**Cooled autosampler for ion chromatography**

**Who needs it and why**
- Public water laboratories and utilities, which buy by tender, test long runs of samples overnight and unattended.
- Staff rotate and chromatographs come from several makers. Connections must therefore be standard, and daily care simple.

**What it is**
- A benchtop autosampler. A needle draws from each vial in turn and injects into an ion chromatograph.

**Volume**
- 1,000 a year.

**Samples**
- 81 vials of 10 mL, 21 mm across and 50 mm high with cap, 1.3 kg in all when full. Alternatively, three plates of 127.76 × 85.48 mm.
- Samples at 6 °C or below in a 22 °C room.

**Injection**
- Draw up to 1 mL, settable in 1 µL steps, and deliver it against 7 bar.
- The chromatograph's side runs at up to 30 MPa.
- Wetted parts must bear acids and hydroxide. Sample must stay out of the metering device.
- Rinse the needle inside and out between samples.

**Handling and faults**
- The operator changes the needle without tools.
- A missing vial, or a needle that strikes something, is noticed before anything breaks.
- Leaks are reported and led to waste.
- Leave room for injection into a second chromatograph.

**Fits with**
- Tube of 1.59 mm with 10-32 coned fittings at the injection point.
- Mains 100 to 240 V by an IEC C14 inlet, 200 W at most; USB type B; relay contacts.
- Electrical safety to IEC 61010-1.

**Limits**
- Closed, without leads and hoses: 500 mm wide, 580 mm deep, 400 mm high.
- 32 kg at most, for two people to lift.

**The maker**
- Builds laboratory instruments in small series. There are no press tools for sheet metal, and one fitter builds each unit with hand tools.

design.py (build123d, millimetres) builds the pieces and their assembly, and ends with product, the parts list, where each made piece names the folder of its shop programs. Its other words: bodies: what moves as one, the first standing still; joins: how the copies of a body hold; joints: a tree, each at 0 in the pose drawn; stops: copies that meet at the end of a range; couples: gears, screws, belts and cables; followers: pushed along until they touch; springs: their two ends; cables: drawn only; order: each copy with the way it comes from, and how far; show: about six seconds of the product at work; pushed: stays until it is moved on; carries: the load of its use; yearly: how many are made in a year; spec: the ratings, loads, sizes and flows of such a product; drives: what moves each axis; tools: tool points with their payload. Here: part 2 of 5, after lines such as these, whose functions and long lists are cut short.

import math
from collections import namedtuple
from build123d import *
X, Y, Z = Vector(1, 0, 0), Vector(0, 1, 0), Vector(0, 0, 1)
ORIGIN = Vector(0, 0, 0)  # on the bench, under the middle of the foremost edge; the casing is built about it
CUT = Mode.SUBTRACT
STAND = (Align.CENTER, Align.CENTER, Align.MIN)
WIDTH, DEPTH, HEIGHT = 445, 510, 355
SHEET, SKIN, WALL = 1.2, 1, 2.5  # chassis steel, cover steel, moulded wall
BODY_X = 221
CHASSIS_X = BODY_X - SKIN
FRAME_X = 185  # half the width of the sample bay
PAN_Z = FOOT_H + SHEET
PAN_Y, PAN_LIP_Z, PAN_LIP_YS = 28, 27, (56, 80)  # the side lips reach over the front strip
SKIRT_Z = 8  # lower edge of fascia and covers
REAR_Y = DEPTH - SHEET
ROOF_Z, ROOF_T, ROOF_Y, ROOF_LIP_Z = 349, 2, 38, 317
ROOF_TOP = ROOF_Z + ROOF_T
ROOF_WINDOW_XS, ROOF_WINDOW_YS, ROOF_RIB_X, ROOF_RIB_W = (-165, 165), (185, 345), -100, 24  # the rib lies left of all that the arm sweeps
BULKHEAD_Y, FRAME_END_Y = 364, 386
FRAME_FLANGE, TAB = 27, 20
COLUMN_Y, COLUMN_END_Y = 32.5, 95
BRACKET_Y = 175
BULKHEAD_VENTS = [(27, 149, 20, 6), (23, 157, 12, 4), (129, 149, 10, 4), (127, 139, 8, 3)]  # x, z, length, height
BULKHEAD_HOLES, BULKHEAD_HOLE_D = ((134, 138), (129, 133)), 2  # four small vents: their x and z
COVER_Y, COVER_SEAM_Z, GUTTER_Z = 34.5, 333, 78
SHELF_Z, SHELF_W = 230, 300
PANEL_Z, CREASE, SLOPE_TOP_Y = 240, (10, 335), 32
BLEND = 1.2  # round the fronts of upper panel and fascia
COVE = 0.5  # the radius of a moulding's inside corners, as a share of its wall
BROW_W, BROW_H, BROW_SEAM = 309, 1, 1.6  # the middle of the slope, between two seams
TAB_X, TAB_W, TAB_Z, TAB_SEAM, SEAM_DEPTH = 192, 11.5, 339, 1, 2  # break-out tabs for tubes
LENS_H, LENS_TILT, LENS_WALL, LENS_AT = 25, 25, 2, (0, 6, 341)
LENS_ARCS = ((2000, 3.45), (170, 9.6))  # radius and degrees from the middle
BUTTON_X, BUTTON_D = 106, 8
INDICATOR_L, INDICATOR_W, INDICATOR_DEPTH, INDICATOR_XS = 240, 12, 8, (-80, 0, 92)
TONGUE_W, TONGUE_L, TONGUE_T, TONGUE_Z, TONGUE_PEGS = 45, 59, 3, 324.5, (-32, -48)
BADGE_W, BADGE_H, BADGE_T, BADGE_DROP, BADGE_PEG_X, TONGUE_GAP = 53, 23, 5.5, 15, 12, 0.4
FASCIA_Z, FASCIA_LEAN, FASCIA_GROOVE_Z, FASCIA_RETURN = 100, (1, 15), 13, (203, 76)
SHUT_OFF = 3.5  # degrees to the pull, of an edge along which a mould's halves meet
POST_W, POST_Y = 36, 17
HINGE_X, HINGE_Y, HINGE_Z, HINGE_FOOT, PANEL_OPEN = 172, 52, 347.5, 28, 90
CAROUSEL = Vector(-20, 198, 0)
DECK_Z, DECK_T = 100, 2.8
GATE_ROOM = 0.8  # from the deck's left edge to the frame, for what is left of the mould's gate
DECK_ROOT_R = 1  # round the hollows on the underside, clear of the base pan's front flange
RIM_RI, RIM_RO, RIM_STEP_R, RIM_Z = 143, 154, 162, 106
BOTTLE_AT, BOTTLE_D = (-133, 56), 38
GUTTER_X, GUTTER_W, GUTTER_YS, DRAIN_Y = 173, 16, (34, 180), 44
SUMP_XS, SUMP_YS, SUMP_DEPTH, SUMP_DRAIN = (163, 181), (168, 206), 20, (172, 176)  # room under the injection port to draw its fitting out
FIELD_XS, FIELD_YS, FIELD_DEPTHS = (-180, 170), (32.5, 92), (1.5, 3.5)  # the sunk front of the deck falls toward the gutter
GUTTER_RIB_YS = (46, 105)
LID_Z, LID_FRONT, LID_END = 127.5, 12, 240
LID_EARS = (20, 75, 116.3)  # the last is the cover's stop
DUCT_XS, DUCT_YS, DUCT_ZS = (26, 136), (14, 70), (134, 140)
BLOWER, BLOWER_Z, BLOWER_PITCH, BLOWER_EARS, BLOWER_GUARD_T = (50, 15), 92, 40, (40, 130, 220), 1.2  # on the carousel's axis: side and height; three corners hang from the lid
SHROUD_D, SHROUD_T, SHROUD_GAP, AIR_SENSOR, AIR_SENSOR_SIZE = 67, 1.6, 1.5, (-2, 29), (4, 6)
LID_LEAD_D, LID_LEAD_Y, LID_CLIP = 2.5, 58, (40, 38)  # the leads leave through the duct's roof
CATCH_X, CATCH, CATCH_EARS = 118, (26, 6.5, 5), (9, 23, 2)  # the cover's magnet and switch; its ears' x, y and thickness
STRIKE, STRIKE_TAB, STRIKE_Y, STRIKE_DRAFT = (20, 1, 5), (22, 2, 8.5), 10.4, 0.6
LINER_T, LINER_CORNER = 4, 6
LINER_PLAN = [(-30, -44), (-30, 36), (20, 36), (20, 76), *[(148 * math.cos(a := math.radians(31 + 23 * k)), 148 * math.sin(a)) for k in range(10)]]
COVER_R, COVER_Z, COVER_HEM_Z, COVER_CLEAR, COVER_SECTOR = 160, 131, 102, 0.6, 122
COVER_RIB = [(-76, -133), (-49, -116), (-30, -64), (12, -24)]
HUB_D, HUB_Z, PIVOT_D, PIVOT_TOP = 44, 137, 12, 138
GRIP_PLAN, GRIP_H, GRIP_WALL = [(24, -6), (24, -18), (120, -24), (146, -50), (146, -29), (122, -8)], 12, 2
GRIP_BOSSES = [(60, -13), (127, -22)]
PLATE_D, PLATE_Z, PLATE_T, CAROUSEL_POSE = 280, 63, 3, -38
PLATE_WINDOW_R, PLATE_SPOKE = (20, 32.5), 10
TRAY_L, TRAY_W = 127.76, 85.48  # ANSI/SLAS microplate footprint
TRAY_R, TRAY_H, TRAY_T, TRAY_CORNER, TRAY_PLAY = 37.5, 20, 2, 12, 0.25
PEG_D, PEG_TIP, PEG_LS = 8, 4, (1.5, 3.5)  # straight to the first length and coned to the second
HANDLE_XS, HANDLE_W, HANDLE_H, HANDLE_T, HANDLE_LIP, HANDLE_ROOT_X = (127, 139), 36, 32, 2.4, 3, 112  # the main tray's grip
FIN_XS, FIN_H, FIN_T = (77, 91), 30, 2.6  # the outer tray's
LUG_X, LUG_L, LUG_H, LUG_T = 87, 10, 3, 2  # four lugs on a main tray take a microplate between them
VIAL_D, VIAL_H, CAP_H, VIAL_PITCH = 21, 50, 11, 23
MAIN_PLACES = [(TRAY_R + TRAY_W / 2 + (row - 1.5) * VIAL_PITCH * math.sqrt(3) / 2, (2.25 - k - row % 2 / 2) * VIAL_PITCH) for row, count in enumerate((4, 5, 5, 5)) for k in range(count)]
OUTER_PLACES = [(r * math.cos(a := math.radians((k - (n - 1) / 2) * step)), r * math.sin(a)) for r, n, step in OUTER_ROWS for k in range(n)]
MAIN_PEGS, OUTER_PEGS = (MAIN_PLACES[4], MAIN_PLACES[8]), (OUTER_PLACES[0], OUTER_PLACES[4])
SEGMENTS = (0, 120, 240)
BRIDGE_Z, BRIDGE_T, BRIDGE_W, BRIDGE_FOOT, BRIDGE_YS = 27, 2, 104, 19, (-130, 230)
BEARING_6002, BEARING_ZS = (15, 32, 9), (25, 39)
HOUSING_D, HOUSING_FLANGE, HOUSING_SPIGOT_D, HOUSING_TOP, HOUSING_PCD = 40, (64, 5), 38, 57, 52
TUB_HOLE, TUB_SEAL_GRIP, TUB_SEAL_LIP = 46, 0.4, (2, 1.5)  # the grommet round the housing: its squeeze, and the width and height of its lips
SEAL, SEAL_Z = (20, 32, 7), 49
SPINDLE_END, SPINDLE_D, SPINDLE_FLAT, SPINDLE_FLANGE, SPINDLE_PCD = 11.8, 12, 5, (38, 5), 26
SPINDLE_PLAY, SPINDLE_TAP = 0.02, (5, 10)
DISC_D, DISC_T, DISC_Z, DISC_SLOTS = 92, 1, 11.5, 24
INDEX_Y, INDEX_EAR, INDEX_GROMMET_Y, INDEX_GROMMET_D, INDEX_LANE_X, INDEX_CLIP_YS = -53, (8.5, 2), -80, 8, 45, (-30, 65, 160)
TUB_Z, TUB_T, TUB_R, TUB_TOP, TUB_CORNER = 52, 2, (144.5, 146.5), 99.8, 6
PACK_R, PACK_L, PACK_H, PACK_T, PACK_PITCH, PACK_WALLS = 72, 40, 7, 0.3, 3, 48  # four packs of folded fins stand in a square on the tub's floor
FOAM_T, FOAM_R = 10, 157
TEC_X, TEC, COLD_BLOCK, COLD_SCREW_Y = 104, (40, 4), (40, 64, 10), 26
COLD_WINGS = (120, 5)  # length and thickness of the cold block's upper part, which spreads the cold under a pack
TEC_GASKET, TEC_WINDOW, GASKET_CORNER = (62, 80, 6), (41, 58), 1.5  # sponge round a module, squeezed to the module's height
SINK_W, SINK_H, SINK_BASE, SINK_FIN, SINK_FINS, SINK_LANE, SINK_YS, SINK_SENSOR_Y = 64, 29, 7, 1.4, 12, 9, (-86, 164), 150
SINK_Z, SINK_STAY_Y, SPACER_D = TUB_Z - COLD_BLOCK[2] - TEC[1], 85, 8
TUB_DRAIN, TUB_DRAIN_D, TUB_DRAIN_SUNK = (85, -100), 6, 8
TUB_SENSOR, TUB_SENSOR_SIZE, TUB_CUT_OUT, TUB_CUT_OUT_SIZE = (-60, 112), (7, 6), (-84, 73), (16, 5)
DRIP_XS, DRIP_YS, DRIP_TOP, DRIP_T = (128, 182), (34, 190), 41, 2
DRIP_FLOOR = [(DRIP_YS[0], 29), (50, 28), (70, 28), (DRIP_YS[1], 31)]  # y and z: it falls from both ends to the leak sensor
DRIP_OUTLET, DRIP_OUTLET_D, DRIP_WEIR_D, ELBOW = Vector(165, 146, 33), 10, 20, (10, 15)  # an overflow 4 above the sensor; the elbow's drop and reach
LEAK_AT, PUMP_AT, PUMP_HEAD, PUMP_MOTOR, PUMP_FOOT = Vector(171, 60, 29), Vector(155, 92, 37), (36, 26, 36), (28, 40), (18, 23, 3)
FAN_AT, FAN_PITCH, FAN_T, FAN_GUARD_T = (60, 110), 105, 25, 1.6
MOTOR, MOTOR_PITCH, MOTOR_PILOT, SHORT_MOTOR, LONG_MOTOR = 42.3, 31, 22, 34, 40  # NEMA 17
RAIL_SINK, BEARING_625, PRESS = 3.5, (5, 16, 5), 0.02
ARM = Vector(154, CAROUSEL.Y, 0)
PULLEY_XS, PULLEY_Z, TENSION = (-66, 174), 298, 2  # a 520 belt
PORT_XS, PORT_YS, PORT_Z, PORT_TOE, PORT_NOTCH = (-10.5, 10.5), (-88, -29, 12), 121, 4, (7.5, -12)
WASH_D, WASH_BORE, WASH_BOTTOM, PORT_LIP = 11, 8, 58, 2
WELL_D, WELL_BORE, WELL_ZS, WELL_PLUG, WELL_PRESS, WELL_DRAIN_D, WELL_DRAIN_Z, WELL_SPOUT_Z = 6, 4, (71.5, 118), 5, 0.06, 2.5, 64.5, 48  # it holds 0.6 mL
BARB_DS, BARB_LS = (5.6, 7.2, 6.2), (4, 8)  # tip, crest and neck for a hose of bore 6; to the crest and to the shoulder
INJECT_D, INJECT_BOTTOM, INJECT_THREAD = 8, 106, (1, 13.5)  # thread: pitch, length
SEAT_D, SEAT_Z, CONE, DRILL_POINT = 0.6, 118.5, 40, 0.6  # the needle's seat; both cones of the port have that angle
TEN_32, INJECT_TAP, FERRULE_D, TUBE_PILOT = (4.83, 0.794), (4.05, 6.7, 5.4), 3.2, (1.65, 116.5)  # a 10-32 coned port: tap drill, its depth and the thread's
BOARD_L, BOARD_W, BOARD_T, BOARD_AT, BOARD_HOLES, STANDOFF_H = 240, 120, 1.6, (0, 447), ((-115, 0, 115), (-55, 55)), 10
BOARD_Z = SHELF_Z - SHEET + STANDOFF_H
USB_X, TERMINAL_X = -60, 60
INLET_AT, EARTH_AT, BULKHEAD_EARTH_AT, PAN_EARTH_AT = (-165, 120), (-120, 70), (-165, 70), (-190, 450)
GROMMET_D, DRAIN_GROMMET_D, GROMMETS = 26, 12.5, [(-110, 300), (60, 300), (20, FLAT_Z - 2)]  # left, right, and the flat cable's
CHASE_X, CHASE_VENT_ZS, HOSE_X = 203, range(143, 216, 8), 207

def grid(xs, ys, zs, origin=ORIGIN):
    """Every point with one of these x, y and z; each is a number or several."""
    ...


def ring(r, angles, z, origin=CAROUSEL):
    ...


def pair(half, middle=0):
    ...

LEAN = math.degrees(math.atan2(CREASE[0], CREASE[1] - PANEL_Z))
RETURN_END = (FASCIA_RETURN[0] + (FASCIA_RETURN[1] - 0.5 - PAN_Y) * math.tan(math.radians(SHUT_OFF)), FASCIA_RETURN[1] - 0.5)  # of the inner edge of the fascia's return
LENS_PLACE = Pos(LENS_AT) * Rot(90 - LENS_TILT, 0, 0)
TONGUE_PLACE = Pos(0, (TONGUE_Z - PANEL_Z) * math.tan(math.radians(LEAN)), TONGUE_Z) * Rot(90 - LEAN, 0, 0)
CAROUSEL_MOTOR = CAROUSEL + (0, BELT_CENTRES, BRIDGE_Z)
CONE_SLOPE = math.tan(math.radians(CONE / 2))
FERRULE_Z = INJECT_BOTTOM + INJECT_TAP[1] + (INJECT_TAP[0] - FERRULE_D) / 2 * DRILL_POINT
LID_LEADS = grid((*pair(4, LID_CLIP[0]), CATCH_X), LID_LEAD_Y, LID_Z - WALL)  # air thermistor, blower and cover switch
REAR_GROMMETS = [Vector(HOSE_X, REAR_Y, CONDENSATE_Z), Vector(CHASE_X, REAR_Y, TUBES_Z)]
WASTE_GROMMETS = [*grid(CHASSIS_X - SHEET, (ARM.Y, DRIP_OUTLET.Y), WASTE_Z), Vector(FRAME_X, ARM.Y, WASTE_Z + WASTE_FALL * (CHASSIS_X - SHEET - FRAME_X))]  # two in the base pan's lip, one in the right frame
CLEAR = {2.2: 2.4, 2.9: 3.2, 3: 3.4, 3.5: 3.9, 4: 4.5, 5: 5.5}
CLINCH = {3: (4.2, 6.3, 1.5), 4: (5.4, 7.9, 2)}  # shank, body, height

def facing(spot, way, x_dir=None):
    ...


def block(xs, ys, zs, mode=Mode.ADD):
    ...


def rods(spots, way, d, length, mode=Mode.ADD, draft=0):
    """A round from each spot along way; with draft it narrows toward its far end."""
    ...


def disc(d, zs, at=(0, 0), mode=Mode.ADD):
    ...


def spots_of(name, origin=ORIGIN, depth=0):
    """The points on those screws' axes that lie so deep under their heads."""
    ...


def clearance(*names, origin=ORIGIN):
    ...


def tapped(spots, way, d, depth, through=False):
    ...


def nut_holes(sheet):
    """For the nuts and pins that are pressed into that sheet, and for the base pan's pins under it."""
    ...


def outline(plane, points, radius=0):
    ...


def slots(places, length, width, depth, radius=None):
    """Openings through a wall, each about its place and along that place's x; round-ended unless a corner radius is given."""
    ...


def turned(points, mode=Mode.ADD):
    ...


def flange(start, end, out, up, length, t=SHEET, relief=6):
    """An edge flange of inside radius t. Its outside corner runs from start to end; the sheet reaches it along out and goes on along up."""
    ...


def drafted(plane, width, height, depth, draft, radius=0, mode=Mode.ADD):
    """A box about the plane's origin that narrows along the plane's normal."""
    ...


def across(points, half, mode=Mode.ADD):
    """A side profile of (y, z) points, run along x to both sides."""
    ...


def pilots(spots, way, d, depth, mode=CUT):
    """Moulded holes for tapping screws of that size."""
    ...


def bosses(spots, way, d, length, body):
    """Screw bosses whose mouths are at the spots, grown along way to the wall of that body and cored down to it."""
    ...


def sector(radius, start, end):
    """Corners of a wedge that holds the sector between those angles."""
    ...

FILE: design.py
def make_bulkhead():
    with BuildPart() as part:
        block(pair(FRAME_X), (BULKHEAD_Y, BULKHEAD_Y + SHEET), (PAN_Z, ROOF_Z))
        for side in (-1, 1):
            flange((side * FRAME_X, BULKHEAD_Y, PAN_Z), (side * FRAME_X, BULKHEAD_Y, ROOF_Z - 6), X * side, Y, TAB + 2)
        flange((-FRAME_X + 6, BULKHEAD_Y, ROOF_Z), (FRAME_X - 6, BULKHEAD_Y, ROOF_Z), Z, Y, TAB + 2)
        # The way for the cooling air, the belt and the leads under the deck
        slots([facing((0, BULKHEAD_Y, PAN_Z), Y, X)], 2 * FRAME_X - 30, 100, 2, 6)
        rods([Vector(x, BULKHEAD_Y, z) for x, z in GROMMETS], Y, GROMMET_D, SHEET, CUT)
        for x, z, length, high in BULKHEAD_VENTS:
            slots([facing((x, BULKHEAD_Y, z), Y, X)], length, high, 2)
        rods(grid(BULKHEAD_HOLES[0], BULKHEAD_Y, BULKHEAD_HOLES[1]), Y, BULKHEAD_HOLE_D, SHEET, CUT)
        rods([Vector(BULKHEAD_EARTH_AT[0], BULKHEAD_Y, BULKHEAD_EARTH_AT[1])], Y, 4, SHEET, CUT)
        clearance("Shelf screw", "Supply screw")
        nut_holes("Bulkhead")
    return part.part


def make_roof():
    with BuildPart() as part:
        block(pair(CHASSIS_X), (ROOF_Y, REAR_Y), (ROOF_Z, ROOF_TOP))
        for side in (-1, 1):
            flange((side * CHASSIS_X, ROOF_Y, ROOF_TOP), (side * CHASSIS_X, REAR_Y - 8, ROOF_TOP), X * side, -Z, ROOF_TOP - ROOF_LIP_Z, ROOF_T, 8)
        flange((-CHASSIS_X + 8, REAR_Y, ROOF_TOP), (CHASSIS_X - 8, REAR_Y, ROOF_TOP), Y, -Z, TAB + 1, ROOF_T, 8)
        flange((-HINGE_X + 10, ROOF_Y, ROOF_TOP), (HINGE_X - 10, ROOF_Y, ROOF_TOP), -Y, -Z, 12, ROOF_T)
        # Notches for the hinges, and windows through which the arm's belt and the controller are changed
        slots([Pos(x, ROOF_Y, ROOF_TOP) for x in pair(HINGE_X)], 20, 2 * (HINGE_Y + 6 - ROOF_Y), 3, 2)
        for left, right in zip((ROOF_WINDOW_XS[0], ROOF_RIB_X + ROOF_RIB_W / 2), (ROOF_RIB_X - ROOF_RIB_W / 2, ROOF_WINDOW_XS[1])):
            slots([Pos((left + right) / 2, sum(ROOF_WINDOW_YS) / 2, ROOF_TOP)], right - left, ROOF_WINDOW_YS[1] - ROOF_WINDOW_YS[0], 3, 10)
        slots([Pos(0, 442, ROOF_TOP)], 270, 112, 3, 10)
        clearance("Roof screw", "Hanger screw", "Hinge screw")
        nut_holes("Roof")
    return part.part


def make_shelf():
    """Carries the controller"""
    front = BULKHEAD_Y + SHEET
    with BuildPart() as part:
        block(pair(SHELF_W / 2), (front, REAR_Y), (SHELF_Z - SHEET, SHELF_Z))
        for y, out in ((front, -Y), (REAR_Y, Y)):
            flange((-SHELF_W / 2, y, SHELF_Z), (SHELF_W / 2, y, SHELF_Z), out, -Z, TAB)
        rods(spots_of("Board screw"), -Z, CLINCH[3][0], 20, CUT)
        nut_holes("Shelf")
    return part.part


def make_rear_panel():

    def on_panel(x, z):
        return facing((x, DEPTH, z), Y, X)

    with BuildPart() as part:
        block(pair(CHASSIS_X), (REAR_Y, DEPTH), (SKIRT_Z, HEIGHT - 3))
        for side in (-1, 1):
            flange((side * CHASSIS_X, DEPTH, PAN_LIP_Z + 3), (side * CHASSIS_X, DEPTH, ROOF_LIP_Z - 2), X * side, -Y, TAB, relief=3)
        # Fan, mains inlet, USB type B, relay terminal, earth stud, the condensate's drain and the fine tubes
        rods([Vector(FAN_AT[0], DEPTH, FAN_AT[1])], -Y, 116, SHEET, CUT)
        slots([on_panel(*INLET_AT)], 29, 51, 2, 2)
        slots([on_panel(USB_X, BOARD_Z + 7.5)], 16, 16, 2, 1.5)
        slots([on_panel(TERMINAL_X, BOARD_Z + 6)], 30, 13, 2, 1.5)
        rods([Vector(EARTH_AT[0], DEPTH, EARTH_AT[1])], -Y, 4, SHEET, CUT)
        rods(REAR_GROMMETS, Y, DRAIN_GROMMET_D, SHEET, CUT)
        # Vents behind the tube chase and over the controller
        slots([on_panel(CHASE_X, z) for z in CHASE_VENT_ZS], 20, 4, 2)
        slots([on_panel(50 * (k - 2), z) for k in range(5) for z in (284, 292, 300)], 40, 4, 2)
        clearance("Rear screw", "Fan screw")
        nut_holes("Rear panel")
    return part.part


def make_top_cover():
    with BuildPart() as part:
        block(pair(BODY_X), (COVER_Y, DEPTH), (HEIGHT - SKIN, HEIGHT))
        for side in (-1, 1):
            flange((side * BODY_X, COVER_Y, HEIGHT), (side * BODY_X, DEPTH, HEIGHT), X * side, -Z, HEIGHT - COVER_SEAM_Z, SKIN)
        clearance("Left top screw", "Right top screw")
    return part.part


def make_left_cover():
    top = COVER_SEAM_Z - 0.5
    with BuildPart() as part:
        extrude(outline(Plane.YZ.offset(-BODY_X), [(COVER_Y, SKIRT_Z), (DEPTH, SKIRT_Z), (DEPTH, top), (COVER_Y, top)], 1), SKIN, dir=X)
        clearance("Left cover screw")
    return part.part


def make_right_cover():
    top, toe = COVER_SEAM_Z - 0.5, FASCIA_RETURN[1] + 0.5
    shape = [(toe, SKIRT_Z), (DEPTH, SKIRT_Z), (DEPTH, top), (COVER_Y, top), (COVER_Y, PANEL_Z), (BRACKET_Y, PANEL_Z), (BRACKET_Y, GUTTER_Z), (toe, GUTTER_Z)]
    with BuildPart() as part:
        extrude(outline(Plane.YZ.offset(BODY_X), shape, 1), SKIN, dir=-X)
        flange((BODY_X, COVER_Y, PANEL_Z), (BODY_X, BRACKET_Y - 3, PANEL_Z), -Z, -X, 14, SKIN, relief=2)
        flange((BODY_X, toe, GUTTER_Z), (BODY_X, BRACKET_Y - 3, GUTTER_Z), Z, -X, BODY_X - FASCIA_RETURN[0], SKIN, relief=2)
        slots([facing((BODY_X, spot.Y, SKIRT_Z), X, Z) for spot in WASTE_GROMMETS[:2]], 2 * (PAN_LIP_Z - SKIRT_Z), DRAIN_GROMMET_D + 5.5, 2)  # round the two hoses' grommets
        clearance("Right cover screw")
        nut_holes("Right cover")
    return part.part


# ---------------------------------------------------------------- front mouldings


def panel_body(inset=0):
    """The upper panel's outside, or what lies so far within it; the inside runs on past the open back."""
    back = COLUMN_Y + (2 if inset else 0)
    rise = (HEIGHT - CREASE[1]) / (SLOPE_TOP_Y - CREASE[0])
    lean = math.tan(math.radians(LEAN))

    def side_view(lift):
        drop = inset * math.hypot(1, rise) - lift
        run = (inset - drop * lean) / (1 - lean * rise)
        foot = PANEL_Z + inset
        return [(back, foot), (inset + (inset + 0.5) * lean, foot + 0.5), (CREASE[0] + run, CREASE[1] - drop + run * rise), (back, CREASE[1] - drop + (back - CREASE[0]) * rise)]

    with BuildPart() as part:
        across(side_view(0), WIDTH / 2)
        across(side_view(BROW_H), BROW_W / 2 - inset)
        drafted(Plane((0, back, HEIGHT - 100), X, -Y), WIDTH - 2 * inset, 200, 40, 0.6, mode=Mode.INTERSECT)
        edges = part.edges().filter_by(lambda edge: edge.center().Y < back - 1)
        fillet(edges.filter_by(lambda edge: abs(edge.center().X) > BROW_W / 2 + 1 or edge.center().Z < PANEL_Z + inset + 1), COVE * inset or BLEND)
    return part.part


def seam(xs, low, high):
    """A groove in the panel's slope, between two heights."""
    y0, y1 = (CREASE[0] + (z - CREASE[1]) * (SLOPE_TOP_Y - CREASE[0]) / (HEIGHT - CREASE[1]) for z in (low, high))
    section = outline(Plane.YZ.offset(min(xs)), [(y0 - 3, low), (y0 + SEAM_DEPTH, low), (y1 + SEAM_DEPTH, high), (y1 - 3, high)])
    extrude(section, max(xs) - min(xs), dir=X, mode=CUT)


def make_upper_panel():
    with BuildPart() as part:
        add(panel_body())
        add(panel_body(WALL), mode=CUT)
        bosses(spots_of("Panel screw", depth=3), -Y, 3.5, 20, panel_body)
        # Seams beside the lens and round the break-out tabs
        for side in (-1, 1):
            seam((side * BROW_W / 2, side * (BROW_W / 2 + BROW_SEAM)), CREASE[1] + 1, HEIGHT)
            seam(pair(TAB_W / 2, side * TAB_X), TAB_Z, TAB_Z + TAB_SEAM)
            for x in pair(TAB_W / 2, side * TAB_X):
                seam(pair(TAB_SEAM / 2, x), TAB_Z, HEIGHT)
        # The window behind the lens, and holes for the tongue's pegs
        drafted(Plane((0, 0, 336.8), X, Y), INDICATOR_L + 5, 14, 28, 1, 2, CUT)
        rods([(TONGUE_PLACE * Pos(0, y, 0)).position - Y * 2 for y in TONGUE_PEGS], Y, 3.8, 8, CUT)
    return part.part


def lens_body(inset=0):
    """Two long arcs, drawn in by tighter ones to a round tip; the sides spread toward the panel."""
    levels = ((inset, -inset), (22, 2 - inset)) if inset else ((0, -1), (1, 0), (22, 2))
    with BuildPart() as part:
        for depth, grow in levels:
            with BuildSketch(Plane.XY.offset(-depth)):
                with BuildLine():
                    crown = JernArc((0, LENS_H / 2 + grow), -X, LENS_ARCS[0][0] + grow, LENS_ARCS[0][1])
                    shoulder = JernArc(crown @ 1, crown % 1, LENS_ARCS[1][0] + grow, LENS_ARCS[1][1])
                    turn = 90 - LENS_ARCS[0][1] - LENS_ARCS[1][1]
                    JernArc(shoulder @ 1, shoulder % 1, (shoulder @ 1).Y / math.sin(math.radians(turn)), turn)
                    mirror(about=Plane.XZ)
                    mirror(about=Plane.YZ)
                make_face()
        loft(ruled=True)
        if inset:
            fillet(part.edges().group_by(Axis.Z)[-1], COVE * inset)
    return part.part


def make_lens():
    """Smoked, so that the lamps shine through it."""
    with BuildPart() as part:
        add(lens_body())
        add(lens_body(LENS_WALL), mode=CUT)
        add(LENS_PLACE.inverse() * panel_body(), mode=CUT)
        seats = grid(INDICATOR_XS, 0, -INDICATOR_DEPTH)
        rods(seats, Z, 4.6, INDICATOR_DEPTH - 1, draft=-1)
        rods(seats, Z, 1.8, INDICATOR_DEPTH - LENS_WALL, CUT)
        disc(BUTTON_D + 0.4, (-3, 1), (BUTTON_X, 0), CUT)
    return part.part


def make_power_button():
    """A silicone key: its skirt stands on the board and its pip just over the switch."""
    r, foot = BUTTON_D / 2, -INDICATOR_DEPTH
    with BuildPart() as part:
        turned([(0, 0.5), (r - 0.5, 0.5), (r, 0), (r, -LENS_WALL), (r + 1.4, -LENS_WALL), (r + 1.6, foot), (r + 0.6, foot), (r + 0.4, -3), (1.5, -3), (1.3, foot + 2.2), (0, foot + 2.2)])
    return part.part


def make_indicator_board():
    with BuildPart() as part:
        with BuildSketch():
            RectangleRounded(INDICATOR_L, INDICATOR_W, 2)
            with Locations(*[(x, 0) for x in INDICATOR_XS]):
                Circle(1.2, mode=CUT)
        extrude(amount=BOARD_T)
    return part.part


def make_tongue():
    with BuildPart() as part:
        for z, inset in ((0, 0), (1.5, 0.3), (2.5, 1.3), (TONGUE_T, 3.5)):
            with BuildSketch(Plane.XY.offset(z)):
                Ellipse(TONGUE_W / 2 - inset, TONGUE_L - inset)
        loft(ruled=True)
        split(bisect_by=Plane.XZ)
        rods(grid(0, TONGUE_PEGS, 0), -Z, 3, 2.4)
        rods(grid(pair(BADGE_PEG_X), -BADGE_DROP, 0), Z, 3.1, TONGUE_T, CUT)
    return part.part


def make_badge():
    with BuildPart() as part:
        drafted(Plane.XY, BADGE_W, BADGE_H, BADGE_T, 2)
        chamfer(part.edges().group_by(Axis.Z)[-1].filter_by(Axis.Y), 1.2)
        block(pair((TONGUE_W + TONGUE_GAP) / 2), pair(BADGE_H), (0, TONGUE_T), CUT)
        rods(grid(pair(BADGE_PEG_X), 0, TONGUE_T), -Z, 3, 2.5)
    return part.part


def fascia_body(inset=0):
    back = FASCIA_RETURN[1] + (5 if inset else 0)
    top, bottom = FASCIA_LEAN
    lean = (bottom - top) / (FASCIA_Z - FASCIA_GROOVE_Z)
    with BuildPart() as part:
        across([(back, 0), (top + FASCIA_Z * lean + inset, 0), (top - 10 * lean + inset, FASCIA_Z + 10), (back, FASCIA_Z + 10)], WIDTH)
        plane = Plane((0, back, (FASCIA_Z + SKIRT_Z) / 2), X, -Y)
        drafted(plane, WIDTH + 0.6 - 2 * inset, FASCIA_Z - SKIRT_Z + 0.8 - 2 * inset, 90, 0.6, mode=Mode.INTERSECT)
        fillet(part.edges().filter_by(lambda edge: edge.center().Y < back - 1), COVE * inset or BLEND)
    return part.part


def behind_fascia():
    """All that lies behind the fascia's stepped rear edge."""
    edge = [(-300, COLUMN_Y - 0.2), (-FRAME_X - 0.3, COLUMN_Y - 0.2), (-FRAME_X, PAN_Y), (FASCIA_RETURN[0], PAN_Y), RETURN_END, (300, RETURN_END[1]), (300, 200), (-300, 200)]
    with BuildPart() as part:
        extrude(outline(Plane.XY.offset(-60), edge), 240, dir=Z)
    return part.part


def make_fascia():
    with BuildPart() as part:
        add(fascia_body())
        add(fascia_body(WALL), mode=CUT)
        add(behind_fascia(), mode=CUT)
        block(pair(WIDTH), (0, FASCIA_LEAN[1] + 0.9), pair(0.6, FASCIA_GROOVE_Z), CUT)
        bosses(spots_of("Fascia screw", depth=SHEET), -Y, 3.5, 28, fascia_body)
    return part.part


def post_body(inset=0):
    middle = Vector(-FRAME_X - 0.5 - POST_W / 2, COLUMN_Y + bool(inset), (FASCIA_Z + PANEL_Z) / 2)
    with BuildPart() as part:
        drafted(Plane(middle, X, -Y), POST_W + 1 - 2 * inset, PANEL_Z - FASCIA_Z - 0.6 - 2 * inset, middle.Y - POST_Y - inset, 1)
        if inset:
            fillet(part.edges().filter_by(lambda edge: edge.center().Y < COLUMN_Y), COVE * inset)
        else:
            fillet(part.edges().group_by(Axis.Y)[0].filter_by(Axis.Z), 1.5)
    return part.part


def make_post():
    with BuildPart() as part:
        add(post_body())
        add(post_body(WALL), mode=CUT)
        mouths = spots_of("Post screw", depth=SHEET)
        rods(mouths, -Y, 7, COLUMN_Y - POST_Y - 1, draft=-1)
        pilots(mouths, -Y, 3.5, COLUMN_Y - POST_Y - WALL)
    return part.part


# ---------------------------------------------------------------- deck, lid and cover, about the carousel's axis


def deck_plan():
    front, left, side, back = PAN_Y + 0.3, GATE_ROOM - FRAME_X, FRAME_X - 0.5, BULKHEAD_Y - 0.5
    right, (lip_x, lip_y) = FASCIA_RETURN[0] - 0.5, RETURN_END  # a lip follows the leaning edge of the fascia's return
    corners = [(left, front), (right, front), (lip_x - 0.5, lip_y), (right, lip_y + 3), (right, BRACKET_Y - 0.5), (side, BRACKET_Y - 0.5), (side, back), (left, back)]
    return [(x - CAROUSEL.X, y - CAROUSEL.Y) for x, y in corners]


def deck_hollows(grow=0):
    """The sunk field, the bottle's dish, the gutter and the sump, or what lies so far outside them."""
    (x0, x1), (y0, y1), (shallow, deep) = FIELD_XS, FIELD_YS, FIELD_DEPTHS

    def round_floor(hollow):
        fillet(hollow.faces().sort_by(Axis.Z)[0].edges(), COVE * WALL + grow / 2)

    with BuildPart() as part:
        drafted(Plane(Vector((x0 + x1) / 2, (y0 + y1) / 2, DECK_Z) - CAROUSEL, X, -Z), x1 - x0 + 2 * grow, y1 - y0 + 2 * grow, deep + grow + 1, 5, 4 + grow)
        rods([Z * DECK_Z], -Z, 2 * (RIM_STEP_R - grow), 10, CUT, draft=-5)
        split(bisect_by=Plane(Vector(x0, 0, DECK_Z - shallow - grow) - CAROUSEL, z_dir=(deep - shallow, 0, x1 - x0)))
        if not grow:
            round_floor(part)
        rods([Vector(*BOTTLE_AT, DECK_Z) - CAROUSEL], -Z, BOTTLE_D + 2 + 1.4 * grow, 4 + grow, draft=30)
        round_floor(part)
        middle = Vector(GUTTER_X, sum(GUTTER_YS) / 2 + 2, DECK_Z) - CAROUSEL
        drafted(Plane(middle, X, -Z), GUTTER_W + 2 * grow, GUTTER_YS[1] - GUTTER_YS[0] + 2 * grow - 4, 5 + grow, 10, 4 + grow)
        if not grow:
            round_floor(part)
        middle = Vector(sum(SUMP_XS) / 2, sum(SUMP_YS) / 2, DECK_Z) - CAROUSEL
        drafted(Plane(middle, X, -Z), SUMP_XS[1] - SUMP_XS[0] + 2 * grow, SUMP_YS[1] - SUMP_YS[0] + 2 * grow, SUMP_DEPTH + grow, 2, 4 + grow)
        round_floor(part)
    return part.part


def seal_channel():
    """The section of the channel under the deck's rim; its sides blend into its roof"""
    under, roof, reach = DECK_Z - DECK_T, RIM_Z - DECK_T, COVE * WALL
    feet, corners = [Vector(RIM_RI + 2.4, under), Vector(RIM_RO - 1, under)], [Vector(RIM_RI + 2.6, roof), Vector(RIM_RO - 2, roof)]
    with BuildSketch(Plane.XZ) as section:
        with BuildLine():
            inner, outer = [Bezier(corner + (foot - corner).normalized() * reach, corner, corner + way * reach, weights=[1, math.sqrt(0.5), 1]) for foot, corner, way in zip(feet, corners, (X, -X))]
            Polyline(inner @ 0, *feet, outer @ 0)
            Line(inner @ 1, outer @ 1)
        make_face()
    return section.sketch


def make_deck():
    under = DECK_Z - DECK_T
    with BuildPart() as part:
        extrude(outline(Plane.XY.offset(under), deck_plan(), 1), DECK_T, dir=Z)
        # The stepped rim; the tub's edge presses up against a sponge seal in the channel under it
        turned([(0, under), (RIM_STEP_R, under), (RIM_STEP_R, DECK_Z), (RIM_STEP_R - 1.2, DECK_Z + 1.2), (RIM_RO + 2.6, DECK_Z + 1.2), (RIM_RO + 2.2, DECK_Z + 3.4), (RIM_RO + 0.5, DECK_Z + 3.6), (RIM_RO + 0.3, RIM_Z), (0, RIM_Z)])
        turned([(0, under), (RIM_RI - 0.2, under), (RIM_RI, RIM_Z), (0, RIM_Z)], CUT)
        revolve(seal_channel(), Axis.Z, mode=CUT)
        add(deck_hollows(WALL))
        underside = part.faces().filter_by(Plane.XY).filter_by_position(Axis.Z, *pair(0.1, under)).sort_by(SortBy.AREA)[-1]
        fillet(underside.inner_wires().sort_by(Axis.Y)[0].edges(), DECK_ROOT_R)
        add(deck_hollows(), mode=CUT)
        rib = Vector(GUTTER_X - GUTTER_W / 2 - 3.5, sum(GUTTER_RIB_YS) / 2, DECK_Z - FIELD_DEPTHS[1]) - CAROUSEL
        drafted(Plane(rib), 4, GUTTER_RIB_YS[1] - GUTTER_RIB_YS[0], FIELD_DEPTHS[1] + 2.5, 4, 1.5)
        rods([Vector(*at, DECK_Z) - CAROUSEL for at in ((GUTTER_X, DRAIN_Y), SUMP_DRAIN)], -Z, 6, SUMP_DEPTH + WALL, CUT)  # both drain into the drip tray
        # The skirt that closes the open corner down to the right cover
        skirt = Vector(FASCIA_RETURN[0] - 0.5 - WALL / 2, (PAN_Y + BRACKET_Y) / 2, under) - CAROUSEL
        drafted(Plane(skirt, X, -Z), WALL, BRACKET_Y - PAN_Y - 4, under - GUTTER_Z + 2, 1)
        roots = part.edges().filter_by_position(Axis.Z, *pair(0.1, under)).filter_by(Axis.Y)
        fillet(roots.sort_by_distance(skirt - X * WALL / 2)[0], COVE * WALL)
        # Bosses for the lid and the port block
        ears = spots_of("Lid screw", CAROUSEL, WALL)
        rods(ears, -Z, 7, RIM_Z - DECK_Z, draft=-1)
        rods(ears, -Z, 2.3, 10, CUT)
        ports = spots_of("Port screw", CAROUSEL, PORT_TOE)
        rods(ports, -Z, 6.6, 10, draft=1)
        rods(ports, -Z, 2.3, 10, CUT)
        rods([ARM - CAROUSEL + Z * DECK_Z], -Z, WASH_D + 1, DECK_T, CUT)
        clearance("Deck screw", origin=CAROUSEL)
    return part.part

def lid_body(inset=0):
    foot = RIM_Z - bool(inset)
    (x0, x1), (y0, y1), (z0, z1) = DUCT_XS, DUCT_YS, DUCT_ZS
    with BuildPart() as part:
        turned([(0, foot), (RIM_RO - inset, foot), (RIM_RO - 1 - inset, LID_Z - 1.5 - inset), (RIM_RO - 2.5 - inset, LID_Z - inset), (0, LID_Z - inset)])
        if inset:
            fillet(part.edges().filter_by(GeomType.CIRCLE).sort_by(Axis.Z)[1:], COVE * inset)
        # The raised air duct on the right
        with BuildPart() as duct:
            drafted(Plane(((x0 + x1) / 2, (y0 + y1) / 2, LID_Z - 5)), x1 - x0 - 2 * inset, y1 - y0 - 2 * inset, 25, 3, 4 - COVE * inset)
            split(bisect_by=Plane((x0, 0, z0 - inset), z_dir=(z0 - z1, 0, x1 - x0)), keep=Keep.BOTTOM)
            if inset:
                fillet(duct.faces().sort_by(Axis.Z)[-1].edges(), COVE * inset)
        if not inset:
            fillet(part.faces().filter_by(Plane.XY).sort_by(Axis.Z)[-1].inner_wires().edges(), COVE * WALL)
    return part.part


def lid_mouth():
    """The sector that the lid leaves open, all but its hub."""
    far = sector(RIM_RO, LID_END, 360)[1:]
    with BuildPart() as part:
        extrude(outline(Plane.XY.offset(DECK_Z), [(LID_FRONT * -0.3, LID_FRONT), (0, 0), *far, (far[-1][0], LID_FRONT)]), 50, dir=Z)
        disc(HUB_D + 2, (DECK_Z, DECK_Z + 50), mode=CUT)
    return part.part


def make_lid():
    seat = COVER_Z - WALL
    with BuildPart() as part:
        add(lid_body())
        add(lid_body(WALL), mode=CUT)
        add(lid_mouth(), mode=CUT)
        # The jamb at the mouth, the cover's thrust ring and pivot, two ribs, and the ears
        extrude(outline(Plane.XY.offset(RIM_Z), [(RIM_RI, LID_FRONT), (RIM_RO - 2.2, LID_FRONT), (RIM_RO - 2.2, LID_FRONT + WALL), (RIM_RI, LID_FRONT + WALL)]), LID_Z - RIM_Z - 2, dir=Z, taper=-0.6)
        disc(20, (LID_Z, seat))
        rods([Vector(0, 0, seat)], Z, PIVOT_D, PIVOT_TOP - seat, draft=0.5)
        pilots([Vector(0, 0, PIVOT_TOP)], -Z, 3.5, PIVOT_TOP - LID_Z + WALL)
        for angle in (110, 135):
            drafted(Plane(ring(95, [angle], LID_Z, ORIGIN)[0], X.rotate(Axis.Z, angle), Z), 90, 2.4, 0.6, 3)
        for angle, spot in zip(LID_EARS, spots_of("Lid screw", CAROUSEL, WALL)):
            with BuildSketch(Plane(spot, X.rotate(Axis.Z, angle), Z)):
                Circle(4.5)
                Rectangle(RIM_STEP_R - RIM_RO + 1.5, 9, align=(Align.MAX, Align.CENTER))
            extrude(amount=WALL)
        clearance("Lid screw", origin=CAROUSEL)
        # Bosses for the blower and the cover's catch, and holes for the leads
        bosses(spots_of("Blower screw", CAROUSEL, SHROUD_T + BLOWER[1] + BLOWER_GUARD_T), Z, 2.9, 20, lid_body)
        bosses(spots_of("Catch screw", CAROUSEL, CATCH_EARS[2]), Z, 2.2, 15, lid_body)
        rods(LID_LEADS, Z, LID_LEAD_D + 0.5, 20, CUT)
    return part.part


def make_lid_liner():
    """Closed-cell foam under the lid's flat roof"""
    with BuildPart() as part:
        extrude(outline(Plane.XY, LINER_PLAN, LINER_CORNER), LINER_T, dir=Z)
    return part.part


def shroud_body(inset=0):
    with BuildPart() as part:
        rods([Z * (BLOWER_Z - inset)], -Z, SHROUD_D - 2 * inset, BLOWER_Z - PLATE_Z - PLATE_T - SHROUD_GAP, draft=-0.6)
        fillet(part.edges().sort_by(Axis.Z)[-1], (1 + COVE) * SHROUD_T - inset)
    return part.part


def make_blower_shroud():
    """Leads the blower's air down through the plate's windows; it goes out through the fins on the cold floor, up the plate's rim and back round the vials"""
    with BuildPart() as part:
        add(shroud_body())
        add(shroud_body(SHROUD_T), mode=CUT)
        disc(BLOWER[0] - 2, (BLOWER_Z - SHROUD_T, BLOWER_Z), mode=CUT)
        clearance("Blower screw", origin=CAROUSEL)
    return part.part


def cover_body(inset=0):
    """The cover as a whole drum, with a flat where its leading wall turns in over the rim."""
    foot = COVER_HEM_Z - bool(inset)
    toe, heel = Vector(COVER_R, -1, COVER_HEM_Z), Vector(RIM_RI + 1, LID_FRONT - 0.5, COVER_HEM_Z)
    out = (heel - toe).cross(Z).normalized()
    with BuildPart() as part:
        turned([(0, foot), (COVER_R - inset, foot), (COVER_R - 2.5 - inset, COVER_Z - inset), (0, COVER_Z - inset)])
        fillet(part.edges().filter_by(GeomType.CIRCLE).sort_by(Axis.Z)[-1], 3.5 - inset)
        split(bisect_by=Plane(toe - out * inset, z_dir=out + Z * 0.04), keep=Keep.BOTTOM)
        rods([Vector(0, 0, COVER_Z - 4)], Z, HUB_D - 2 * inset, HUB_Z - COVER_Z + 4 - inset, draft=2)
    return part.part


def cover_sector():
    far = sector(COVER_R, -COVER_SECTOR, 0)[1:]
    with BuildPart() as part:
        extrude(outline(Plane.XY.offset(DECK_Z), [(0, LID_FRONT - 0.5), (0, 0), *far, (far[-1][0], LID_FRONT - 0.5)]), 50, dir=Z)
        disc(HUB_D + 1, (DECK_Z, DECK_Z + 50))
    return part.part


def over_rim():
    """The room that the cover's leading wall leaves over the deck's rim."""
    with BuildPart() as part:
        rods([Z * (RIM_Z + COVER_CLEAR)], -Z, 2 * (COVER_R - WALL - COVER_CLEAR), RIM_Z + COVER_CLEAR - DECK_Z, draft=-SHUT_OFF)
    return part.part


def grip_countersinks():
    with BuildPart() as part:
        rods([Vector(x, y, COVER_Z - WALL) for x, y in GRIP_BOSSES], Z, 6, (6 - CLEAR[3]) / 2, draft=45)
    return part.part


def make_carousel_cover():
    seat = COVER_Z - WALL
    with BuildPart() as part:
        add(cover_body())
        add(cover_body(WALL), mode=CUT)
        add(cover_sector(), mode=Mode.INTERSECT)
        add(over_rim(), mode=CUT)
        rods([Vector(0, 0, seat)], Z, PIVOT_D + 5, HUB_Z - seat - 1, draft=-1)
        disc(PIVOT_D + 0.3, (seat, HUB_Z), mode=CUT)
        with BuildSketch(Plane.XY.offset(COVER_Z)):
            with BuildLine():
                FilletPolyline(*COVER_RIB, radius=12)
            trace(line_width=3)
        extrude(amount=2.5, dir=Z)
        # The tab for the catch's strike
        drafted(Plane((CATCH_X, STRIKE_Y - STRIKE_TAB[1] / 2, seat), X, -Z), *STRIKE_TAB, STRIKE_DRAFT)
        # The grip's screws lie flush, to pass over the lid
        rods([Vector(x, y, seat) for x, y in GRIP_BOSSES], Z, CLEAR[3], WALL, CUT)
        add(grip_countersinks(), mode=CUT)
    return part.part


def grip_body(inset=0):
    with BuildPart() as part:
        with BuildSketch():
            Polygon(*GRIP_PLAN, align=None)
            if inset:
                offset(amount=-inset, kind=Kind.INTERSECTION)
        extrude(amount=GRIP_H - inset, taper=6)
        if inset:
            fillet(part.edges().filter_by(lambda edge: edge.center().Z > 1), COVE * inset)
        else:
            fillet(part.edges().group_by(Axis.Z)[-1], 1.5)
    return part.part


def make_cover_grip():
    """Also the cam that runs between the arm's two rollers."""
    mouths = [Vector(x, y, 0) for x, y in GRIP_BOSSES]
    with BuildPart() as part:
        add(grip_body())
        add(grip_body(GRIP_WALL), mode=CUT)
        rods(mouths, Z, 6, GRIP_H - 1, draft=-1)
        pilots(mouths, Z, 2.9, GRIP_H - GRIP_WALL)
    return part.part


# ---------------------------------------------------------------- carousel, its drive and its cooling


def tray(plan, places, pegs):
    """A top plate with a cup hanging under each place, standing on z = 0; two hollow pegs lead it into the carousel's holes from 2 aside."""
    cups, feet, (straight, length) = [Vector(x, y, TRAY_H) for x, y in places], [Vector(x, y, 0) for x, y in pegs], PEG_LS
    cone = math.degrees(math.atan2((PEG_D - PEG_TIP) / 2, length - straight))
    extrude(plan, TRAY_T, dir=-Z)
    rods(cups, -Z, VIAL_D + 3.3, TRAY_H, draft=0.6)
    rods([Vector(x, y, TRAY_T) for x, y in places], Z, VIAL_D + 0.4, TRAY_H, CUT, draft=-0.8)
    rods(feet, -Z, PEG_D, straight)
    rods([foot - Z * straight for foot in feet], -Z, PEG_D, length - straight, draft=cone)
    rods([foot + Z * TRAY_T for foot in feet], -Z, PEG_D - 2.5, length, CUT, draft=12)


def tray_lugs():
    """The middle of each lug round a microplate, and the way that it runs."""
    side, out = (TRAY_L + LUG_T) / 2 + TRAY_PLAY, (TRAY_W + LUG_T) / 2 + TRAY_PLAY
    return [(Vector(LUG_X, y), X) for y in pair(side)] + [(Vector(x, 0), Y) for x in pair(out, TRAY_R + TRAY_W / 2)]


def handle_body(inset=0):
    """The main tray's handle, or the hollow in it, which is open toward the vials and below."""
    (near, far), foot, top = HANDLE_XS, TRAY_H - TRAY_T, TRAY_H + HANDLE_H
    with BuildPart() as part:
        drafted(Plane((far - HANDLE_W / 2, 0, foot)), HANDLE_W - 2 * inset, HANDLE_W - 2 * inset, top - foot - inset, 0.6)
        split(bisect_by=Plane((near, 0, foot), z_dir=(top - foot, 0, near - far + HANDLE_T + HANDLE_LIP)))
    return part.part


def make_main_tray():
    """Takes 19 vials, or a microplate between its lugs. A finger hooks under the lip of its handle, whose cheeks run on under the tongue to the cups; its empty corner rises under the valve plate."""
    (_, far), under, cheek = HANDLE_XS, TRAY_H - TRAY_T, (HANDLE_W - HANDLE_T) / 2
    with BuildSketch(Plane.XY.offset(TRAY_H)) as plan:
        with Locations((TRAY_R + TRAY_W / 2, 0)):
            RectangleRounded(TRAY_W + 2 * TRAY_PLAY, TRAY_L + 2 * TRAY_PLAY, TRAY_CORNER)
        with Locations((far, 0)):
            Rectangle(far - HANDLE_ROOT_X, HANDLE_W, align=(Align.MAX, Align.CENTER))
        with Locations(*[facing(spot, Z, along) for spot, along in tray_lugs()]):
            Rectangle(LUG_L, LUG_T)
    with BuildPart() as part:
        for y in pair(cheek):
            drafted(Plane(((HANDLE_ROOT_X + far) / 2, y, under), X, -Z), far - HANDLE_ROOT_X, HANDLE_T, under, 0.6)
        split(bisect_by=Plane((far, 0, under - HANDLE_H / 4), z_dir=(-1, 0, 1)))
        tray(plan.sketch, MAIN_PLACES, MAIN_PEGS)
        for spot, along in tray_lugs():
            drafted(Plane(spot + Z * TRAY_H, along, Z), LUG_L, LUG_T, LUG_H, 10)
        add(handle_body())
        add(handle_body(HANDLE_T), mode=CUT)
    return part.part


def make_outer_tray():
    """Notched for the main trays' lugs; it is lifted by the fin at its apex."""
    apex = (TRAY_L / 2 + 0.6) / math.sin(math.radians(60))
    with BuildSketch(Plane.XY.offset(TRAY_H)) as plan:
        Circle(PLATE_D / 2 + 0.5)
        Polygon(*[(x + apex, y) for x, y in sector(PLATE_D, -60, 60)], align=None, mode=Mode.INTERSECT)
        fillet(plan.vertices().filter_by(lambda v: abs(v.Y) > 1 or v.X < apex + 1), 5)
        with Locations(*[Rot(0, 0, turn) * Pos(spot) for turn, (spot, _) in zip((60, -60), tray_lugs())]):
            Rectangle(LUG_L + 2, LUG_T + 1, mode=CUT)
    with BuildPart() as part:
        tray(plan.sketch, OUTER_PLACES, OUTER_PEGS)
        drafted(Plane((sum(FIN_XS) / 2, 0, TRAY_H)), FIN_XS[1] - FIN_XS[0], FIN_T, FIN_H, 0.6, 0.8)
    return part.part


def make_carousel_plate():
    with BuildPart() as part:
        with BuildSketch():
            Circle(PLATE_D / 2)
            Circle(SPINDLE_D / 2 + 0.1, mode=CUT)
            with PolarLocations(SPINDLE_PCD / 2, 3):
                Circle(CLEAR[4] / 2, mode=CUT)
            for pegs, start in ((MAIN_PEGS, 0), (OUTER_PEGS, 60)):
                with PolarLocations(0, 3, start), Locations(*pegs):
                    Circle(PEG_D / 2 + 0.2, mode=CUT)
            with BuildSketch(mode=CUT) as windows:  # the blower's air goes down here to the cold floor
                Circle(PLATE_WINDOW_R[1])
                Circle(PLATE_WINDOW_R[0], mode=CUT)
                with PolarLocations(sum(PLATE_WINDOW_R) / 2, 3):
                    Rectangle(2 * PLATE_SPOKE, PLATE_SPOKE, mode=CUT)
                fillet(windows.vertices(), 2)
        extrude(amount=PLATE_T)
    return part.part


def make_spindle():
    """Its flat drives the pulley and the index disc"""
    end, seat, neck, head = (SPINDLE_D - SPINDLE_PLAY) / 2, BEARING_6002[0] / 2, SEAL[0] / 2, SPINDLE_FLANGE[0] / 2
    low, high, under, top = BEARING_ZS[0] + 0.5, BEARING_ZS[1] + BEARING_6002[2], PLATE_Z - SPINDLE_FLANGE[1], PLATE_Z + PLATE_T - 0.5
    with BuildPart() as part:
        turned([(0, SPINDLE_END), (end - 0.3, SPINDLE_END), (end, SPINDLE_END + 0.3), (end, low), (seat - 0.5, low), (seat, low + 0.5), (seat, high), (neck - 0.5, high), (neck, high + 1), (neck, under),
                (head - 0.5, under), (head, under + 0.5), (head, PLATE_Z), (SPINDLE_D / 2, PLATE_Z), (SPINDLE_D / 2, top - 0.5), (SPINDLE_D / 2 - 0.5, top), (0, top)])
        block((SPINDLE_FLAT - SPINDLE_PLAY, 10), pair(10), (SPINDLE_END, low), CUT)
        tapped([Vector(0, 0, SPINDLE_END)], Z, *SPINDLE_TAP)
        tapped(ring(SPINDLE_PCD / 2, SEGMENTS, under, ORIGIN), Z, 4, SPINDLE_FLANGE[1], through=True)
    return part.part


def make_bearing_housing():
    """Its top is the collar that keeps condensate from the bearings, and the tub's grommet grips it"""
    bore, barrel, spigot, rim = (BEARING_6002[1] - PRESS) / 2, HOUSING_D / 2, HOUSING_SPIGOT_D / 2, HOUSING_FLANGE[0] / 2
    foot, low, high, step = BEARING_ZS[0], BEARING_ZS[0] + BEARING_6002[2], BEARING_ZS[1], BRIDGE_Z + HOUSING_FLANGE[1]
    with BuildPart() as part:
        turned([(bore + 0.5, foot), (spigot - 0.5, foot), (spigot, foot + 0.5), (spigot, BRIDGE_Z), (rim, BRIDGE_Z), (rim, step - 0.5), (rim - 0.5, step),
                (barrel, step), (barrel, HOUSING_TOP - 1), (barrel - 1, HOUSING_TOP),
                (bore + 0.5, HOUSING_TOP), (bore, HOUSING_TOP - 1), (bore, high), (bore - 2, high), (bore - 2, low), (bore, low), (bore, foot + 0.5)])
        clearance("Housing screw", origin=CAROUSEL)
    return part.part


def make_index_disc():
    """The wide slot is home"""
    with BuildPart() as part:
        with BuildSketch():
            Circle(DISC_D / 2)
            with PolarLocations(DISC_D / 2, DISC_SLOTS):
                Rectangle(9, 1.5, mode=CUT)
            with Locations((DISC_D / 2, 0)):
                Rectangle(9, 4, mode=CUT)
            with BuildSketch(mode=CUT):
                Circle(SPINDLE_D / 2 + 0.1)
                split(bisect_by=Plane.YZ.offset(SPINDLE_FLAT + 0.1), keep=Keep.BOTTOM)
        extrude(amount=DISC_T)
    return part.part


def make_drive_bridge():
    """The motor's slots set the belt's tension"""
    (y0, y1), half = BRIDGE_YS, BRIDGE_W / 2
    with BuildPart() as part:
        block(pair(half), BRIDGE_YS, (BRIDGE_Z - BRIDGE_T, BRIDGE_Z))
        for side in (-1, 1):
            flange((side * half, y0, BRIDGE_Z), (side * half, y1, BRIDGE_Z), X * side, -Z, BRIDGE_Z - PAN_Z, BRIDGE_T)
            flange((side * (half - BRIDGE_T), y0, PAN_Z), (side * (half - BRIDGE_T), y1, PAN_Z), -Z, X * side, BRIDGE_FOOT + BRIDGE_T, BRIDGE_T)
        disc(HOUSING_SPIGOT_D + 0.2, (PAN_Z, BRIDGE_Z), mode=CUT)
        slots([Pos(CAROUSEL_MOTOR - CAROUSEL) * Rot(0, 0, 90)], MOTOR_PILOT + 0.4 + TENSION, MOTOR_PILOT + 0.4, 3)
        slots([Pos(spot) * Rot(0, 0, 90) for spot in spots_of("Carousel motor screw", CAROUSEL)], CLEAR[3] + TENSION, CLEAR[3], 3)
        disc(INDEX_GROMMET_D, (PAN_Z, BRIDGE_Z), (0, INDEX_GROMMET_Y), CUT)
        clearance("Tub pillar screw", origin=CAROUSEL)
        nut_holes("Drive bridge")
    return part.part


def tub_body(grow=0):
    """The room in the tub, or what lies so far outside it."""
    floor = TUB_Z + TUB_T - grow
    with BuildPart() as part:
        turned([(0, floor), (TUB_R[0] + grow, floor), (TUB_R[1] + grow, TUB_TOP), (0, TUB_TOP)])
        fillet(part.edges().filter_by(GeomType.CIRCLE).sort_by(Axis.Z)[0], TUB_CORNER + grow)
    return part.part


def make_tub():
    """The cooled well round the carousel"""
    with BuildPart() as part:
        add(tub_body(TUB_T))
        add(tub_body(), mode=CUT)
        disc(TUB_HOLE, (TUB_Z, TUB_Z + TUB_T), mode=CUT)
        with Locations((*TUB_DRAIN, TUB_Z + TUB_T)):
            CounterSinkHole(TUB_DRAIN_D / 2, TUB_DRAIN_SUNK / 2, TUB_T, 90)
        clearance("Tub screw", "Sink screw", origin=CAROUSEL)
    return part.part


def make_fin_pack():
    """Folded strip, bonded to the tub's floor with thermal adhesive; the air runs along y"""
    with BuildPart() as part:
        with BuildSketch(Plane.XZ):
            with Locations(*[(k * PACK_PITCH, PACK_H / 2) for k in range(PACK_WALLS)]):
                Rectangle(PACK_T, PACK_H)
            with Locations(*[((k + 0.5) * PACK_PITCH, PACK_T / 2 if k % 2 else PACK_H - PACK_T / 2) for k in range(PACK_WALLS - 1)]):
                Rectangle(PACK_PITCH, PACK_T)
        extrude(amount=PACK_L, dir=Y)
    return part.part


def make_insulation():
    """Closed-cell foam round the tub, up to the deck; it shuts in the cut-out and the thermistor, and fits what passes through it"""
    bottom, top = TUB_Z - FOAM_T, DECK_Z - DECK_T - 0.2
    stays = [Vector(p.X, p.Y, bottom) for p in spots_of("Tub screw", CAROUSEL) + spots_of("Sink screw", CAROUSEL)]
    with BuildPart() as part:
        turned([(0, bottom), (FOAM_R - 2, bottom), (FOAM_R, top), (0, top)])
        fillet(part.edges().filter_by(GeomType.CIRCLE).sort_by(Axis.Z)[0], 4)
        add(tub_body(TUB_T), mode=CUT)
        rods([Vector(0, 0, bottom)], Z, HOUSING_D, FOAM_T, CUT, draft=-2)
        rods([*stays, Vector(*TUB_DRAIN, bottom)], Z, SPACER_D, FOAM_T + TUB_T, CUT, draft=-2)
        for at, (d, high) in (((0, 0), (TUB_HOLE + 2 * TUB_SEAL_LIP[0], TUB_SEAL_LIP[1])), (TUB_CUT_OUT, TUB_CUT_OUT_SIZE), (TUB_SENSOR, TUB_SENSOR_SIZE)):
            rods([Vector(*at, TUB_Z - high)], Z, d, high, CUT, draft=-2)
        for at, d in ((TUB_CUT_OUT, 4.4), (TUB_SENSOR, 3.2)):
            rods([Vector(*at, bottom)], Z, d, FOAM_T, CUT, draft=-2)
        for x in pair(TEC_X):
            drafted(Plane((x, 0, bottom)), COLD_BLOCK[0] + 0.6, COLD_BLOCK[1] + 0.6, FOAM_T, -2, 1, CUT)
            drafted(Plane((x, 0, TUB_Z - COLD_WINGS[1])), COLD_BLOCK[0] + 1.4, COLD_WINGS[0] + 0.6, COLD_WINGS[1], -2, 1, CUT)
    return part.part


def make_module_gasket():
    """Keeps the room's damp air from a module's edges and from its cold block"""
    with BuildPart() as part:
        with BuildSketch():
            RectangleRounded(*TEC_GASKET[:2], GASKET_CORNER)
            RectangleRounded(*TEC_WINDOW, GASKET_CORNER, mode=CUT)
        extrude(amount=TEC_GASKET[2])
    return part.part


def make_cold_block():
    """Both faces are milled flat; it is bonded under the tub with thermal adhesive, so that the modules' screws don't pierce the wet floor"""
    width, _, high = COLD_BLOCK
    with BuildPart() as part:
        Box(*COLD_BLOCK, align=STAND)
        block(pair(width / 2), pair(COLD_WINGS[0] / 2), (high - COLD_WINGS[1], high))
        tapped(grid(0, pair(COLD_SCREW_Y), 0), Z, 4, high, through=True)
    return part.part


def make_heat_sink():
    """Its back is milled flat and takes the module on thermal paste; two screws in the lane between its fins clamp it, and a third and a spacer carry its long end"""
    bank = (SINK_W - SINK_LANE) / 2
    with BuildPart() as part:
        with BuildSketch(Plane.XZ.offset(-SINK_YS[1])):
            Rectangle(SINK_W, SINK_BASE, align=(Align.CENTER, Align.MAX))
            with GridLocations(SINK_W - bank, 0, 2, 1), GridLocations((bank - SINK_FIN) / (SINK_FINS / 2 - 1), 0, SINK_FINS // 2, 1):
                Rectangle(SINK_FIN, SINK_H, align=(Align.CENTER, Align.MAX))
        extrude(amount=SINK_YS[1] - SINK_YS[0])
        rods(grid(0, pair(COLD_SCREW_Y), 0), -Z, CLEAR[4], SINK_BASE, CUT)
        tapped(grid(0, (SINK_STAY_Y, SINK_SENSOR_Y), 0), -Z, 4, SINK_BASE, through=True)
    return part.part


def drip_body(inset=0):
    with BuildPart() as part:
        plane = Plane((sum(DRIP_XS) / 2, sum(DRIP_YS) / 2, DRIP_TOP), X, -Z)
        drafted(plane, DRIP_XS[1] - DRIP_XS[0] - 2 * inset, DRIP_YS[1] - DRIP_YS[0] - 2 * inset, 20, 3, 8 - inset)
        across([*[(y, z - DRIP_T + inset) for y, z in DRIP_FLOOR], (DRIP_YS[1], DRIP_TOP), (DRIP_YS[0], DRIP_TOP)], WIDTH, Mode.INTERSECT)
    return part.part


def drip_weir(inset=0):
    """The raised seat of the overflow, or the hollow under it."""
    with BuildPart() as part:
        rods([DRIP_OUTLET - Z * inset], -Z, DRIP_WEIR_D - 2 * inset, DRIP_OUTLET.Z - DRIP_FLOOR[1][1] + DRIP_T, draft=-3)
    return part.part


def make_drip_tray():
    """Dry in use. A leak gathers at the sensor, and overflows before it reaches the pump; its screws end blind"""
    feet, tall = spots_of("Drip tray screw", depth=SHEET), DRIP_TOP - PAN_Z
    seats = spots_of("Leak sensor screw", depth=2) + spots_of("Pump screw", depth=PUMP_FOOT[2])
    with BuildPart() as posts:
        rods([*seats, PUMP_AT], -Z, 5.8, 12, draft=-1)
        add(drip_weir())
        add(drip_body(DRIP_T / 2), mode=Mode.INTERSECT)
    with BuildPart() as part:
        rods(feet, Z, 7, tall, draft=-0.6)
        pilots(feet, Z, 3.5, tall)
        add(drip_body())
        add(drip_body(DRIP_T), mode=CUT)
        add(posts.part)
        add(drip_weir(DRIP_T), mode=CUT)
        pilots(seats, -Z, 2.9, 8)
        pilots([PUMP_AT], -Z, 2.9, 7)  # cores the post under the pump's head
        rods([DRIP_OUTLET], -Z, DRIP_OUTLET_D, DRIP_T, CUT)
    return part.part


# ---------------------------------------------------------------- ports and needle arm, about the parked needle


def make_port_block():
    with BuildPart() as part:
        block(PORT_XS, PORT_YS[::2], (DECK_Z, PORT_Z))
        block(PORT_XS, PORT_YS[:2], (DECK_Z + PORT_TOE, PORT_Z), CUT)
        block((PORT_NOTCH[0], PORT_XS[1]), (PORT_NOTCH[1], PORT_YS[2]), (DECK_Z, PORT_Z), CUT)  # room for the injection port
        disc(WASH_D, (DECK_Z, PORT_Z), mode=CUT)
        clearance("Port screw", origin=ARM)
        rods(spots_of("Port clamp screw", ARM), Y, CLEAR[4], 15, CUT)
        tapped(spots_of("Port clamp screw", ARM), Y, 4, 28, through=True)
    return part.part


def make_wash_port():
    r, bore, top = WASH_D / 2 - 0.02, WASH_BORE / 2, PORT_Z + PORT_LIP
    with BuildPart() as part:
        turned([(bore + 0.3, WASH_BOTTOM), (r - 0.3, WASH_BOTTOM), (r, WASH_BOTTOM + 0.3), (r, PORT_Z), (r + 2, PORT_Z), (r + 2, top), (bore + 0.5, top), (bore, top - 0.5), (bore, WASH_BOTTOM + 0.3)])
    return part.part


def make_wash_well():
    r, stem, bore, plug, (floor, rim) = WASH_D / 2 - 0.02, WELL_D / 2, WELL_BORE / 2, (WASH_BORE + WELL_PRESS) / 2, WELL_ZS
    shoulder, point = WASH_BOTTOM + WELL_PLUG, bore * DRILL_POINT
    (tip, crest, neck), (barb, collar) = [d / 2 for d in BARB_DS], [WELL_SPOUT_Z + length for length in BARB_LS]
    with BuildPart() as part:
        turned([(bore, WELL_SPOUT_Z), (tip, WELL_SPOUT_Z), (crest, barb), (neck, barb), (neck, collar), (r, collar), (r, WASH_BOTTOM),
                (plug, WASH_BOTTOM), (plug, shoulder - 0.5), (plug - 0.5, shoulder), (stem, shoulder), (stem, rim),
                (bore + 0.5, rim), (bore, rim - 0.5), (bore, floor), (0, floor - point), (0, WELL_DRAIN_Z + 2 + point), (bore, WELL_DRAIN_Z + 2)])
        rods([Vector(0, -WELL_D, WELL_DRAIN_Z)], Y, WELL_DRAIN_D, 2 * WELL_D, CUT)
    return part.part


def make_injection_port():
    r, top, seat, (pilot, floor), (drill, drilled, depth) = INJECT_D / 2, PORT_Z + PORT_LIP, SEAT_D / 2, TUBE_PILOT, INJECT_TAP
    with BuildPart() as part:
        turned([(drill / 2, INJECT_BOTTOM), (r - 0.6, INJECT_BOTTOM), (r, INJECT_BOTTOM + 0.6), (r, PORT_Z), (r + 2, PORT_Z), (r + 2, top), (seat + (top - SEAT_Z) * CONE_SLOPE, top), (seat, SEAT_Z),
                (seat, floor + (pilot / 2 - seat) * DRILL_POINT), (pilot / 2, floor), (pilot / 2, FERRULE_Z + (FERRULE_D - pilot) / 2 / CONE_SLOPE), (FERRULE_D / 2, FERRULE_Z), (drill / 2, INJECT_BOTTOM + drilled)])
        disc(TEN_32[0], (INJECT_BOTTOM, INJECT_BOTTOM + depth), mode=CUT)
    return part.part
